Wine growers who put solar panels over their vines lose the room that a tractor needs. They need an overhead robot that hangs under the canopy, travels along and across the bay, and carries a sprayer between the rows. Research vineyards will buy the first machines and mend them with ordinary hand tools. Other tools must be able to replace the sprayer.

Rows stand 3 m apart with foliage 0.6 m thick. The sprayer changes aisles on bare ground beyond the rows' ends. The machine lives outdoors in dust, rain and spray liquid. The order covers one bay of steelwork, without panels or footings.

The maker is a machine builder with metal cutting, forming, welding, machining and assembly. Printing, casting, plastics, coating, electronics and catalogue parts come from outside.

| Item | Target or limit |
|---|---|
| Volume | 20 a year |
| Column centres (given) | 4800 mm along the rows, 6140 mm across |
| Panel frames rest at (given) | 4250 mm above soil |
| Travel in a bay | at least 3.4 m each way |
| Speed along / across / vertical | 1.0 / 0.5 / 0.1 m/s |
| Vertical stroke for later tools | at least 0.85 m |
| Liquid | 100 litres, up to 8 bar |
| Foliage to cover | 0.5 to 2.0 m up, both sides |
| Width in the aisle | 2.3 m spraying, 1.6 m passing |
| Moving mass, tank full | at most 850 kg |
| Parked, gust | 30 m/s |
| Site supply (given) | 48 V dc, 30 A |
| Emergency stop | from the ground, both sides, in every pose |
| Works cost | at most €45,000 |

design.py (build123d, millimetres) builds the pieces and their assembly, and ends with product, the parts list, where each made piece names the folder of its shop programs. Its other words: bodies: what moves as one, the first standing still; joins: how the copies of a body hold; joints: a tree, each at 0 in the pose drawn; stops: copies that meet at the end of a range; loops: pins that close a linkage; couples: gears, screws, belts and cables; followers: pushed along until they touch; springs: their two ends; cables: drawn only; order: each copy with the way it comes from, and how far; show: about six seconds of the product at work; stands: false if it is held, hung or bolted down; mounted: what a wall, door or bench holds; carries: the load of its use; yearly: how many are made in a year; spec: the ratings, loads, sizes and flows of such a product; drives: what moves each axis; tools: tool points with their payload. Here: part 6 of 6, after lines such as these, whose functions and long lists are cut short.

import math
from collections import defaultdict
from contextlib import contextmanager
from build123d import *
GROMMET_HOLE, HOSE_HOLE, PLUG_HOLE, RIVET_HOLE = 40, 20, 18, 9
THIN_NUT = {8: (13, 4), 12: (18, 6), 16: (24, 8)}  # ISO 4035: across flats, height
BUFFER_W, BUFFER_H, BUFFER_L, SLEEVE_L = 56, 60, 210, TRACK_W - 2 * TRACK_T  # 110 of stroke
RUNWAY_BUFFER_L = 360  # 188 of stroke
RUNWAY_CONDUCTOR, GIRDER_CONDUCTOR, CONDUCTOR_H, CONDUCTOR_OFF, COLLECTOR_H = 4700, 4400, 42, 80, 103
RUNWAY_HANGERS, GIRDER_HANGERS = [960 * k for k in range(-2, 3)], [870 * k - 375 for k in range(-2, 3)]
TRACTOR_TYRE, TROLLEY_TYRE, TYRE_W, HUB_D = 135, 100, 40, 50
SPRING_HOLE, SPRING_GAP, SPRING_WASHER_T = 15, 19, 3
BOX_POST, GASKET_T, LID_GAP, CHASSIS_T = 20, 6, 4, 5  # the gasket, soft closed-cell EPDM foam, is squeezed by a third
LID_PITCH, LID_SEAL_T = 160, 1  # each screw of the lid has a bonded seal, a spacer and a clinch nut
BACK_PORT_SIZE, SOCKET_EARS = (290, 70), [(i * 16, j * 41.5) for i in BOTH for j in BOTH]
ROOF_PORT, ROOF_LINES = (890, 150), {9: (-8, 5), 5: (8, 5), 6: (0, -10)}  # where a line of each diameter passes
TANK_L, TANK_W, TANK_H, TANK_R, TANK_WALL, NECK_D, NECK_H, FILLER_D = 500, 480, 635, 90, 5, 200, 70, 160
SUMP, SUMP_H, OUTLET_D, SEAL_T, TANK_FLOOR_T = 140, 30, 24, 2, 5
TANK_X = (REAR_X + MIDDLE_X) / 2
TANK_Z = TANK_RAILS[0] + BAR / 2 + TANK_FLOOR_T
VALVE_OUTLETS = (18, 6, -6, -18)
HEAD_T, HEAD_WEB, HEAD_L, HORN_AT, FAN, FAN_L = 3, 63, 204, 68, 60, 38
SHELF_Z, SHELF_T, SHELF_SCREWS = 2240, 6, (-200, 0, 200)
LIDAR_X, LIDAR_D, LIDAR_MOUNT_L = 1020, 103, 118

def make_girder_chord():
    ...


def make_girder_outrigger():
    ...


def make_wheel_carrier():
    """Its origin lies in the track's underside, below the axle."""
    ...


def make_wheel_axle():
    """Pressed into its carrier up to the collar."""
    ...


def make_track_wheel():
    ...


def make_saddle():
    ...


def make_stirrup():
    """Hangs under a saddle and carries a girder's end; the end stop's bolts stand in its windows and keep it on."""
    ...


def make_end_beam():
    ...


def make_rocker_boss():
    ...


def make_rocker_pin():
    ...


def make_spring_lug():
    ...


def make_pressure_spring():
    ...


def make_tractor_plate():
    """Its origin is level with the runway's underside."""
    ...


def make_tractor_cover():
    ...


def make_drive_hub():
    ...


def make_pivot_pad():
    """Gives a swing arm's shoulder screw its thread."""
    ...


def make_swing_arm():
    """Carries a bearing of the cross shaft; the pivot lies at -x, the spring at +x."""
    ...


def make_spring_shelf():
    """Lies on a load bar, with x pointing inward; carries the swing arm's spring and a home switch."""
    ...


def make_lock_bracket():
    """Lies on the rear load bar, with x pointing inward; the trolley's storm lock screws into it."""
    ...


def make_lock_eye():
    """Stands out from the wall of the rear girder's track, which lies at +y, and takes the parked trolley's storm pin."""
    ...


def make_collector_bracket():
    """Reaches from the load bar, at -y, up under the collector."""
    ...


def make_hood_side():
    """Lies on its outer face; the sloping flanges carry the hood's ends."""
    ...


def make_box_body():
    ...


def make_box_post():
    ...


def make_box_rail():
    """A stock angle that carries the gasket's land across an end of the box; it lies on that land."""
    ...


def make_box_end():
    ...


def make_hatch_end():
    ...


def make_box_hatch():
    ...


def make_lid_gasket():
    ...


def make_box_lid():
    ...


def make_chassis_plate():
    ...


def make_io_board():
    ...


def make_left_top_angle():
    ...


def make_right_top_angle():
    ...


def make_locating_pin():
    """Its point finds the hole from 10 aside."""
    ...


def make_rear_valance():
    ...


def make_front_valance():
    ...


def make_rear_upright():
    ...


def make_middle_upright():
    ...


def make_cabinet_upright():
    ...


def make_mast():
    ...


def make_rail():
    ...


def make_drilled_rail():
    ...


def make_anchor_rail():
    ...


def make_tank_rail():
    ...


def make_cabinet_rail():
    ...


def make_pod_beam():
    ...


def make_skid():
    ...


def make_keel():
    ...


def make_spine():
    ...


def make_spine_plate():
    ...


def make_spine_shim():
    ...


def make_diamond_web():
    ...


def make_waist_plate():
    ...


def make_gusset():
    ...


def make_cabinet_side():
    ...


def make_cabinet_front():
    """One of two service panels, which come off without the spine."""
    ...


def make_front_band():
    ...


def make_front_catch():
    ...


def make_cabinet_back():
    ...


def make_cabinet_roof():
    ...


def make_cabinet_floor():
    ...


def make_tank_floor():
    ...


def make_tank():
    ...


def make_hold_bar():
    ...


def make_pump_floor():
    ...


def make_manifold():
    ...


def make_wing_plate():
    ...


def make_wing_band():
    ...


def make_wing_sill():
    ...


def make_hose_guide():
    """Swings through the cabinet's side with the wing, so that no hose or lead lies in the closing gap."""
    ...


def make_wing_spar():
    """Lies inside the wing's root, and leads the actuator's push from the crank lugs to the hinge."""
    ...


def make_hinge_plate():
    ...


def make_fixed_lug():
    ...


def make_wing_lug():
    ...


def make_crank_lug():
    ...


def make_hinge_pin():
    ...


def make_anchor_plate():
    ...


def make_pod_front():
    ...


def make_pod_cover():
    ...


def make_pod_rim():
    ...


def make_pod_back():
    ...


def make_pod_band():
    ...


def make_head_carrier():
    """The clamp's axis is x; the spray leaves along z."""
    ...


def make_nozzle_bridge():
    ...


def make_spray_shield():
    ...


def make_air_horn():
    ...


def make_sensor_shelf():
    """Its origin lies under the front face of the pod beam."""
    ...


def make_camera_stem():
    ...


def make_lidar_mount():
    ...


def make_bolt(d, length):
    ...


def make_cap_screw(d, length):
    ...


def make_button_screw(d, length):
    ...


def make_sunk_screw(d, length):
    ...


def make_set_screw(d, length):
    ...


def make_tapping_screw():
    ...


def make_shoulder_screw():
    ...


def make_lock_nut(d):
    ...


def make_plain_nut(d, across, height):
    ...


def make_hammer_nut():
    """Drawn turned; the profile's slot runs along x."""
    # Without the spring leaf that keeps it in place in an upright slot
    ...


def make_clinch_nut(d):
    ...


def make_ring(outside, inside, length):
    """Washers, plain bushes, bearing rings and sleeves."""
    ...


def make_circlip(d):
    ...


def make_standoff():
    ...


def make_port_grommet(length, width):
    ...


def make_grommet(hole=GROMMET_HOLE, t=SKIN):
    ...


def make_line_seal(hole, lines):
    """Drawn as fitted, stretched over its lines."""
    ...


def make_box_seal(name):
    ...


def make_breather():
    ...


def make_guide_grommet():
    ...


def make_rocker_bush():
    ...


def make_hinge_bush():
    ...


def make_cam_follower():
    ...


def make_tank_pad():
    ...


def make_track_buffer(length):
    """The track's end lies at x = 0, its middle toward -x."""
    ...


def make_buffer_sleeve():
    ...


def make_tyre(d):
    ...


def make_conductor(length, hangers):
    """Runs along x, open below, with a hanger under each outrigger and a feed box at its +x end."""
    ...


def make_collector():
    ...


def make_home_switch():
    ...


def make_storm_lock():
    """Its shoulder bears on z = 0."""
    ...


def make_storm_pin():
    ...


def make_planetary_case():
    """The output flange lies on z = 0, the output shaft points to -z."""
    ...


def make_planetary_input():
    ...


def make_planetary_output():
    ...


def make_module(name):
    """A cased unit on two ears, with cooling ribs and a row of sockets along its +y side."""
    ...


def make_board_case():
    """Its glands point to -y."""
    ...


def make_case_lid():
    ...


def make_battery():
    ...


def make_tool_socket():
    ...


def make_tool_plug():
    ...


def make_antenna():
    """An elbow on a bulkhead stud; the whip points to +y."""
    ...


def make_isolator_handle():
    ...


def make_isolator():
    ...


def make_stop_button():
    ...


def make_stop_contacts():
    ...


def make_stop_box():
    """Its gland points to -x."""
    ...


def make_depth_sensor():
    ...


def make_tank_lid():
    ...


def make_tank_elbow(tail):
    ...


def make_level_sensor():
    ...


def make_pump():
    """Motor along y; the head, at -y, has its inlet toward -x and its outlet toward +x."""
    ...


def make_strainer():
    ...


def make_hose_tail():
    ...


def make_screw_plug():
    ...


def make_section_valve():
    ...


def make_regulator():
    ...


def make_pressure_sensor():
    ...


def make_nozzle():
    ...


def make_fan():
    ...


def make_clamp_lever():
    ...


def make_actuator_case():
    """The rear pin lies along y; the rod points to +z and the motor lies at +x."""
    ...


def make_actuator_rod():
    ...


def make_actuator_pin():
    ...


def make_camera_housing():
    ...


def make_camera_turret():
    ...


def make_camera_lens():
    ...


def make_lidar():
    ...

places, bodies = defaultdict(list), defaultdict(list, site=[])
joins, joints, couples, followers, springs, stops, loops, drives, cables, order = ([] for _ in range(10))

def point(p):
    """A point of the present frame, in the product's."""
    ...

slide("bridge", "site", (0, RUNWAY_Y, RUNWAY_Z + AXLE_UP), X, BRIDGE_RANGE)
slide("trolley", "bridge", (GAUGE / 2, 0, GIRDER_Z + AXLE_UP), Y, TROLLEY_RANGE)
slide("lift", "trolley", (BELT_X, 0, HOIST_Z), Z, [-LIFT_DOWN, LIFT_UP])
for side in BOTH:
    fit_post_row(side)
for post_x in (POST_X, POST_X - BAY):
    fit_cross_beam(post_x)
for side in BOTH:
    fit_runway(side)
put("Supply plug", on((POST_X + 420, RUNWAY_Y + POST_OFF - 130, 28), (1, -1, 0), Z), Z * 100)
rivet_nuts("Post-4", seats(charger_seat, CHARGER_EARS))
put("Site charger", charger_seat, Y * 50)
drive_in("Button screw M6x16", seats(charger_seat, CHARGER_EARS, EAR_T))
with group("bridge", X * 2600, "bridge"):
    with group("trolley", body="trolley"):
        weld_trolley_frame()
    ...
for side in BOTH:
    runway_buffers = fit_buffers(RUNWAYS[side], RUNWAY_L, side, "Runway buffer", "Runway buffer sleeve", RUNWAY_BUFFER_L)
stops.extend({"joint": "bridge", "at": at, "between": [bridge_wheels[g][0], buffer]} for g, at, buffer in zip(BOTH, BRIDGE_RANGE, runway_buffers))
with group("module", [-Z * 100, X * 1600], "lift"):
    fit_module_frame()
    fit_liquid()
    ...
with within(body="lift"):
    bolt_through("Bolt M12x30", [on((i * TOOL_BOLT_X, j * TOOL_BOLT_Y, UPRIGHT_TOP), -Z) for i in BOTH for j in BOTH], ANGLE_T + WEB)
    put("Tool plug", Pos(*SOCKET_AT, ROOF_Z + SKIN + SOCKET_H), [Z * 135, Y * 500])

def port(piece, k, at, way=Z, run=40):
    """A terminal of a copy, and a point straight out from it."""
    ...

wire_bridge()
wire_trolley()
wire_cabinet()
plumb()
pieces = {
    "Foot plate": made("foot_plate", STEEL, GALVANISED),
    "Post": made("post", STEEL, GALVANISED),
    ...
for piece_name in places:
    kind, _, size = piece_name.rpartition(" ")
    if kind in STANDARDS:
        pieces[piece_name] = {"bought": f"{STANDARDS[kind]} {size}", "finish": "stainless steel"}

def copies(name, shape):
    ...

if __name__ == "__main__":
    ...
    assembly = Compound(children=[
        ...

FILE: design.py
        *copies("Pivot pad", make_pivot_pad()),  # Pivot pad
        *copies("Spring shelf", make_spring_shelf()),  # Spring shelf
        *copies("Swing arm", make_swing_arm()),  # Swing arm
        *copies("Wheel carrier", make_wheel_carrier()),  # Wheel carrier
        *copies("Collector bracket", make_collector_bracket()),  # Collector bracket
        *copies("Collector", make_collector()),  # Collector
        *copies("Runway collector", make_collector()),  # Runway collector

        *copies("Wheel axle", make_wheel_axle()),  # Wheel axle
        *copies("Track wheel", make_track_wheel()),  # Track wheel
        *copies("Wheel bearing outer ring", make_ring(32, 18.5, 10)),  # Wheel bearing outer ring
        *copies("Wheel bearing inner ring", make_ring(18.4, 12, 10)),  # Wheel bearing inner ring
        *copies("Circlip 12", make_circlip(12)),  # Circlip 12
        *copies("Cam follower", make_cam_follower()),  # Cam follower
        *copies("Drive hub", make_drive_hub()),  # Drive hub
        *copies("Trolley tyre", make_tyre(TROLLEY_TYRE)),  # Trolley tyre
        *copies("Home switch", make_home_switch()),  # Home switch
        *copies("Storm lock", make_storm_lock()),  # Storm lock
        *copies("Storm pin", make_storm_pin()),  # Storm pin
        *copies("Lock bracket", make_lock_bracket()),  # Lock bracket
        *copies("Lock eye", make_lock_eye()),  # Lock eye
        *copies("Large washer", make_ring(30, 8.4, 2)),  # Large washer
        *copies("Hood side", make_hood_side()),  # Hood side
        *copies("Box body", make_box_body()),  # Box body
        *copies("Box post", make_box_post()),  # Box post
        *copies("Box rail", make_box_rail()),  # Box rail
        *copies("Motor seal", make_box_seal("Motor seal")),  # Motor seal
        *copies("Signal seal", make_box_seal("Signal seal")),  # Signal seal
        *copies("Power seal", make_box_seal("Power seal")),  # Power seal
        *copies("Breather", make_breather()),  # Breather
        *copies("Chassis plate", make_chassis_plate()),  # Chassis plate
        *copies("Battery", make_battery()),  # Battery
        *copies("Servo drive", make_module("Servo drive")),  # Servo drive
        *copies("Computer", make_module("Computer")),  # Computer
        *copies("Converter", make_module("Converter")),  # Converter
        *copies("Tractor converter", make_module("Tractor converter")),  # Tractor converter
        *copies("Radio", make_module("Radio")),  # Radio
        *copies("Antenna", make_antenna()),  # Antenna
        *copies("Antenna nut", make_plain_nut(16, *THIN_NUT[16])),  # Antenna nut
        *copies("Safety relay", make_module("Safety relay")),  # Safety relay
        *copies("Contactor", make_module("Contactor")),  # Contactor
        *copies("Main breaker", make_module("Main breaker")),  # Main breaker
        *copies("Isolator handle", make_isolator_handle()),  # Isolator handle
        *copies("Isolator", make_isolator()),  # Isolator
        *copies("Fused terminals", make_module("Fused terminals")),  # Fused terminals
        *copies("Standoff", make_standoff()),  # Standoff
        *copies("IO board", make_io_board()),  # IO board
        *copies("Box end", make_box_end()),  # Box end
        *copies("Hatch end", make_hatch_end()),  # Hatch end
        *copies("Box hatch", make_box_hatch()),  # Box hatch
        *copies("Lid gasket", make_lid_gasket()),  # Lid gasket
        *copies("Lid spacer", make_ring(10, 5.3, LID_GAP)),  # Lid spacer
        *copies("Box lid", make_box_lid()),  # Box lid
        *copies("Bonded seal", make_ring(10, 5.7, LID_SEAL_T)),  # Bonded seal
        *copies("Girder chord", make_girder_chord()),  # Girder chord
        *copies("Girder outrigger", make_girder_outrigger()),  # Girder outrigger
        *copies("Girder conductor", make_conductor(GIRDER_CONDUCTOR, GIRDER_HANGERS)),  # Girder conductor
        *copies("Saddle", make_saddle()),  # Saddle
        *copies("Stirrup", make_stirrup()),  # Stirrup
        *copies("Track buffer", make_track_buffer(BUFFER_L)),  # Track buffer
        *copies("Buffer sleeve", make_buffer_sleeve()),  # Buffer sleeve
        *copies("Runway buffer", make_track_buffer(RUNWAY_BUFFER_L)),  # Runway buffer
        *copies("Runway buffer sleeve", make_buffer_sleeve()),  # Runway buffer sleeve
        *copies("End beam", make_end_beam()),  # End beam
        *copies("Rocker boss", make_rocker_boss()),  # Rocker boss
        *copies("Tractor plate", make_tractor_plate()),  # Tractor plate
        *copies("Rocker pin", make_rocker_pin()),  # Rocker pin
        *copies("Spring lug", make_spring_lug()),  # Spring lug
        *copies("Planetary output", make_planetary_output()),  # Planetary output
        *copies("Planetary input", make_planetary_input()),  # Planetary input
        *copies("Planetary case", make_planetary_case()),  # Planetary case
        *copies("Tractor tyre", make_tyre(TRACTOR_TYRE)),  # Tractor tyre
        *copies("Rocker bush", make_rocker_bush()),  # Rocker bush
        *copies("Pressure spring", make_pressure_spring()),  # Pressure spring
        *copies("Seat washer", make_ring(37, 13, SPRING_WASHER_T)),  # Seat washer
        *copies("Shoulder screw", make_shoulder_screw()),  # Shoulder screw
        *copies("Tractor cover", make_tractor_cover()),  # Tractor cover
        *copies("Rear upright", make_rear_upright()),  # Rear upright
        *copies("Tank rail", make_tank_rail()),  # Tank rail
        *copies("Middle upright", make_middle_upright()),  # Middle upright
        *copies("Rail", make_rail()),  # Rail
        *copies("Cabinet upright", make_cabinet_upright()),  # Cabinet upright
        *copies("Cabinet rail", make_cabinet_rail()),  # Cabinet rail
        *copies("Mast", make_mast()),  # Mast
        *copies("Drilled rail", make_drilled_rail()),  # Drilled rail
        *copies("Anchor rail", make_anchor_rail()),  # Anchor rail
        *copies("Keel", make_keel()),  # Keel
        *copies("Cabinet floor", make_cabinet_floor()),  # Cabinet floor
        *copies("Skid", make_skid()),  # Skid
        *copies("Anchor plate", make_anchor_plate()),  # Anchor plate
        *copies("Hammer nut", make_hammer_nut()),  # Hammer nut
        *copies("Tank floor", make_tank_floor()),  # Tank floor
        *copies("Tank", make_tank()),  # Tank
        *copies("Bulkhead seal", make_ring(34, OUTLET_D, SEAL_T)),  # Bulkhead seal
        *copies("Tank outlet", make_tank_elbow(19)),  # Tank outlet
        *copies("Bulkhead nut", make_plain_nut(OUTLET_D, 36, 10)),  # Bulkhead nut
        *copies("Tank return", make_tank_elbow(10)),  # Tank return
        *copies("Level sensor", make_level_sensor()),  # Level sensor
        *copies("Tank lid", make_tank_lid()),  # Tank lid
        *copies("Tank pad", make_tank_pad()),  # Tank pad
        *copies("Hold bar", make_hold_bar()),  # Hold bar
        *copies("Pump floor", make_pump_floor()),  # Pump floor
        *copies("Pump", make_pump()),  # Pump
        *copies("Strainer", make_strainer()),  # Strainer
        *copies("Hose tail", make_hose_tail()),  # Hose tail
        *copies("Manifold", make_manifold()),  # Manifold
        *copies("Screw plug", make_screw_plug()),  # Screw plug
        *copies("Section valve", make_section_valve()),  # Section valve
        *copies("Pressure sensor", make_pressure_sensor()),  # Pressure sensor
        *copies("Regulator", make_regulator()),  # Regulator
        *copies("Cabinet back", make_cabinet_back()),  # Cabinet back
        *copies("Port grommet", make_port_grommet(*BACK_PORT_SIZE)),  # Port grommet
        *copies("Actuator driver", make_module("Actuator driver")),  # Actuator driver
        *copies("Network switch", make_module("Network switch")),  # Network switch
        *copies("Board case", make_board_case()),  # Board case
        *copies("Board case lid", make_case_lid()),  # Board case lid
        *copies("Cabinet roof", make_cabinet_roof()),  # Cabinet roof
        *copies("Tool socket", make_tool_socket()),  # Tool socket
        *copies("Tool plug", make_tool_plug()),  # Tool plug
        *copies("Roof seal", make_line_seal(GROMMET_HOLE, ROOF_LINES.items())),  # Roof seal
        *copies("Cabinet side", make_cabinet_side()),  # Cabinet side
        *copies("Stop button", make_stop_button()),  # Stop button
        *copies("Stop contacts", make_stop_contacts()),  # Stop contacts
        *copies("Stop box", make_stop_box()),  # Stop box
        *copies("Stop box button", make_stop_button()),  # Stop box button
        *copies("Diamond web", make_diamond_web()),  # Diamond web
        *copies("Waist plate", make_waist_plate()),  # Waist plate
        *copies("Gusset", make_gusset()),  # Gusset
        *copies("Hinge plate", make_hinge_plate()),  # Hinge plate
        *copies("Fixed lug", make_fixed_lug()),  # Fixed lug
        *copies("Actuator case", make_actuator_case()),  # Actuator case
        *copies("Actuator rod", make_actuator_rod()),  # Actuator rod
        *copies("Wing band", make_wing_band()),  # Wing band
        *copies("Wing spar", make_wing_spar()),  # Wing spar
        *copies("Hose guide", make_hose_guide()),  # Hose guide
        *copies("Crank lug", make_crank_lug()),  # Crank lug
        *copies("Wing plate", make_wing_plate()),  # Wing plate
        *copies("Wing lug", make_wing_lug()),  # Wing lug
        *copies("Wing sill", make_wing_sill()),  # Wing sill
        *copies("Hinge bush", make_hinge_bush()),  # Hinge bush
        *copies("Head carrier", make_head_carrier()),  # Head carrier
        *copies("Nozzle bridge", make_nozzle_bridge()),  # Nozzle bridge
        *copies("Spray shield", make_spray_shield()),  # Spray shield
        *copies("Hose grommet", make_grommet(HOSE_HOLE, HEAD_T)),  # Hose grommet
        *copies("Guide grommet", make_guide_grommet()),  # Guide grommet
        *copies("Nozzle", make_nozzle()),  # Nozzle
        *copies("Fan", make_fan()),  # Fan
        *copies("Air horn", make_air_horn()),  # Air horn
        *copies("Clamp lever", make_clamp_lever()),  # Clamp lever
        *copies("Hinge pin", make_hinge_pin()),  # Hinge pin
        *copies("Pin washer", make_ring(18, 6.4, 1.6)),  # Pin washer
        *copies("Actuator pin", make_actuator_pin()),  # Actuator pin
        *copies("Circlip 8", make_circlip(8)),  # Circlip 8
        *copies("Right top angle", make_right_top_angle()),  # Right top angle
        *copies("Rear valance", make_rear_valance()),  # Rear valance
        *copies("Front valance", make_front_valance()),  # Front valance
        *copies("Locating pin", make_locating_pin()),  # Locating pin
        *copies("Left top angle", make_left_top_angle()),  # Left top angle
        *copies("Cabinet front", make_cabinet_front()),  # Cabinet front
        *copies("Depth sensor", make_depth_sensor()),  # Depth sensor
        *copies("Front band", make_front_band()),  # Front band
        *copies("Front catch", make_front_catch()),  # Front catch
        *copies("Spine", make_spine()),  # Spine
        *copies("Spine shim", make_spine_shim()),  # Spine shim
        *copies("Spine plate", make_spine_plate()),  # Spine plate
        *copies("Pod beam", make_pod_beam()),  # Pod beam
        *copies("Pod band", make_pod_band()),  # Pod band
        *copies("Pod back", make_pod_back()),  # Pod back
        *copies("Pod front", make_pod_front()),  # Pod front
        *copies("Pod rim", make_pod_rim()),  # Pod rim
        *copies("Pod cover", make_pod_cover()),  # Pod cover
        *copies("Sensor shelf", make_sensor_shelf()),  # Sensor shelf
        *copies("Shelf grommet", make_grommet(PLUG_HOLE, SHELF_T)),  # Shelf grommet
        *copies("Lidar mount", make_lidar_mount()),  # Lidar mount
        *copies("Lidar", make_lidar()),  # Lidar
        *copies("Lidar window", make_ring(LIDAR_D - 1, LIDAR_D - 8, 40)),  # Lidar window
        *copies("Tapping screw", make_tapping_screw()),  # Tapping screw
        *copies("Camera stem", make_camera_stem()),  # Camera stem
        *copies("Camera housing", make_camera_housing()),  # Camera housing
        *copies("Camera turret", make_camera_turret()),  # Camera turret
        *copies("Camera lens", make_camera_lens()),  # Camera lens
        *copies("Bolt M8x16", make_bolt(8, 16)),  # Bolt M8x16
        *copies("Bolt M8x20", make_bolt(8, 20)),  # Bolt M8x20
        *copies("Bolt M8x25", make_bolt(8, 25)),  # Bolt M8x25
        *copies("Bolt M10x20", make_bolt(10, 20)),  # Bolt M10x20
        *copies("Bolt M12x30", make_bolt(12, 30)),  # Bolt M12x30
        *copies("Bolt M12x40", make_bolt(12, 40)),  # Bolt M12x40
        *copies("Bolt M12x90", make_bolt(12, 90)),  # Bolt M12x90
        *copies("Bolt M12x120", make_bolt(12, 120)),  # Bolt M12x120
        *copies("Bolt M12x140", make_bolt(12, 140)),  # Bolt M12x140
        *copies("Bolt M12x160", make_bolt(12, 160)),  # Bolt M12x160
        *copies("Bolt M12x200", make_bolt(12, 200)),  # Bolt M12x200
        *copies("Button screw M4x8", make_button_screw(4, 8)),  # Button screw M4x8
        *copies("Button screw M5x12", make_button_screw(5, 12)),  # Button screw M5x12
        *copies("Button screw M5x16", make_button_screw(5, 16)),  # Button screw M5x16
        *copies("Button screw M6x12", make_button_screw(6, 12)),  # Button screw M6x12
        *copies("Button screw M6x14", make_button_screw(6, 14)),  # Button screw M6x14
        *copies("Button screw M6x16", make_button_screw(6, 16)),  # Button screw M6x16
        *copies("Button screw M6x20", make_button_screw(6, 20)),  # Button screw M6x20
        *copies("Button screw M8x16", make_button_screw(8, 16)),  # Button screw M8x16
        *copies("Button screw M8x20", make_button_screw(8, 20)),  # Button screw M8x20
        *copies("Cap screw M3x6", make_cap_screw(3, 6)),  # Cap screw M3x6
        *copies("Cap screw M4x8", make_cap_screw(4, 8)),  # Cap screw M4x8
        *copies("Cap screw M4x16", make_cap_screw(4, 16)),  # Cap screw M4x16
        *copies("Cap screw M4x50", make_cap_screw(4, 50)),  # Cap screw M4x50
        *copies("Cap screw M5x20", make_cap_screw(5, 20)),  # Cap screw M5x20
        *copies("Cap screw M6x10", make_cap_screw(6, 10)),  # Cap screw M6x10
        *copies("Cap screw M6x20", make_cap_screw(6, 20)),  # Cap screw M6x20
        *copies("Cap screw M6x55", make_cap_screw(6, 55)),  # Cap screw M6x55
        *copies("Cap screw M8x12", make_cap_screw(8, 12)),  # Cap screw M8x12
        *copies("Cap screw M8x25", make_cap_screw(8, 25)),  # Cap screw M8x25
        *copies("Cap screw M8x45", make_cap_screw(8, 45)),  # Cap screw M8x45
        *copies("Cap screw M8x50", make_cap_screw(8, 50)),  # Cap screw M8x50
        *copies("Cap screw M8x60", make_cap_screw(8, 60)),  # Cap screw M8x60
        *copies("Cap screw M8x80", make_cap_screw(8, 80)),  # Cap screw M8x80
        *copies("Cap screw M10x16", make_cap_screw(10, 16)),  # Cap screw M10x16
        *copies("Clinch nut M4", make_clinch_nut(4)),  # Clinch nut M4
        *copies("Clinch nut M5", make_clinch_nut(5)),  # Clinch nut M5
        *copies("Clinch nut M6", make_clinch_nut(6)),  # Clinch nut M6
        *copies("Lock nut M4", make_lock_nut(4)),  # Lock nut M4
        *copies("Lock nut M6", make_lock_nut(6)),  # Lock nut M6
        *copies("Lock nut M8", make_lock_nut(8)),  # Lock nut M8
        *copies("Lock nut M12", make_lock_nut(12)),  # Lock nut M12
        *copies("Set screw M6x16", make_set_screw(6, 16)),  # Set screw M6x16
        *copies("Set screw M8x10", make_set_screw(8, 10)),  # Set screw M8x10
        *copies("Sunk screw M4x12", make_sunk_screw(4, 12)),  # Sunk screw M4x12
        *copies("Thin nut M8", make_plain_nut(8, *THIN_NUT[8])),  # Thin nut M8
        *copies("Thin nut M12", make_plain_nut(12, *THIN_NUT[12])),  # Thin nut M12
    ])

product = {
    "name": "Agrivoltaic vineyard gantry robot",
    "yearly": 20,
    "pieces": pieces,
    "bodies": dict(bodies),
    "joins": joins,
    "joints": joints,
    "stops": stops,
    "loops": loops,
    "couples": couples,
    "followers": followers,
    "springs": springs,
    "drives": drives,
    "tools": [{"on": "Tank-1", "at": [TANK_X, 0, TANK_Z + TANK_H / 3], "payload_kg": 100}],  # the liquid; the filled tool weighs 275 kg
    # Rails: 48 V 100 A from the battery through the isolator and the main breaker; 48 V 75 A for the drives behind Contactor-1 and -3 in series;
    #   24 V 30 A from the converter, for the tool's drives behind Contactor-2; 3.3 V 0.5 A on each IO board; 24 V 2 A from each tractor's converter;
    #   57 V 23 A of charge by both conductor bars, from the post's charger, which draws 48 V 30 A at most through the supply plug.
    #   Each of the eleven branches has its own fuse in the terminals.
    # The trolley's collector cable has four cores of 6 mm2, for charge and tractors, and a screened pair for CAN.
    # Servomotors: one hybrid cable each, for winding, brake and encoder. Servo drive-1: trolley, 11 A, 33 A peak.
    #   Servo drive-2: hoist, 20 A, 60 A peak. Servo drive-3 and -4: tractors, 11 A, fed with power and CAN by the girder conductor;
    #   both stop if either loses the bus.
    # Home switches of the trolley and both slack-belt switches: inputs of IO board-1. The lift's limit switch: limit inputs of Servo drive-2.
    #   Home switches and storm pins of the bridge: an input and two outputs of each tractor's drive, on that tractor's 24 V.
    #   The trolley's storm pin: its two coils, 0.5 A each, on outputs 1 and 2 of IO board-1.
    # The tool cable carries 24 V 20 A for the drives (the two 40 A poles), Ethernet (its own module), and on nine of the twelve 10 A poles
    #   24 V 3 A for IO board-2 and the sensors, CAN with its screen, and both stop channels out and back.
    # Actuator driver, on CAN after IO board-2: two actuators 3 A (only while the pump rests), pump 7 A, eight pairs of fans 1.5 A,
    #   each on a cable of its own.
    # IO board-2: section valves 0.33 A on outputs 1 and 2; level and pressure sensors on inputs 1 and 2.
    # Network switch: dome camera with its two motors, lidar and depth cameras, each powered by its network cable.
    # The two stop buttons, the two stop boxes in series with them, and the radio stop open the safety relay; it drops all three contactors:
    #   the brakes close, and wings, fans and pump stop. With its key drawn, a stop box locks the drives off from the ground.
    "cables": cables,
    "order": order,
    "show": [
        {"move": {"lift": 90, "right wing": 90, "left wing": 90}, "seconds": 1},
        {"move": {"trolley": -2200, "camera pan": 120}, "seconds": 1.5},
        {"move": {"lift": -200, "right wing": 0, "left wing": 0, "camera tilt": 45}, "seconds": 1},
        {"move": {"bridge": -2200, "camera pan": -90}, "seconds": 2},
        {"move": {"bridge": 0, "trolley": 0, "lift": 0, "camera pan": 0, "camera tilt": 0}, "seconds": 2},
    ],
    "carries": [{"on": ["Tank-1"], "newtons": 1000}],
    "stands": False,
    "mounted": [f"Foot plate-{k + 1}" for k in range(len(places["Foot plate"]))],  # without the footings and their M16 anchors
    "spec": {"grams": 1412000, "volts": 48, "flows": [
        {"of": "water", "bar": 8, "in": point(port("Strainer", 0, (0, 0, 54))[0]), "out": point(port("Hose tail", 0, (0, 0, 28))[0]), "bore": 6},
        *[{"of": "water", "bar": 8, "in": point(port("Hose tail", 1, (0, 0, 28))[0]), "out": point(port("Section valve", k, (26, y, 21))[0]), "bore": 4}
          for k in range(2) for y in VALVE_OUTLETS]]},
}
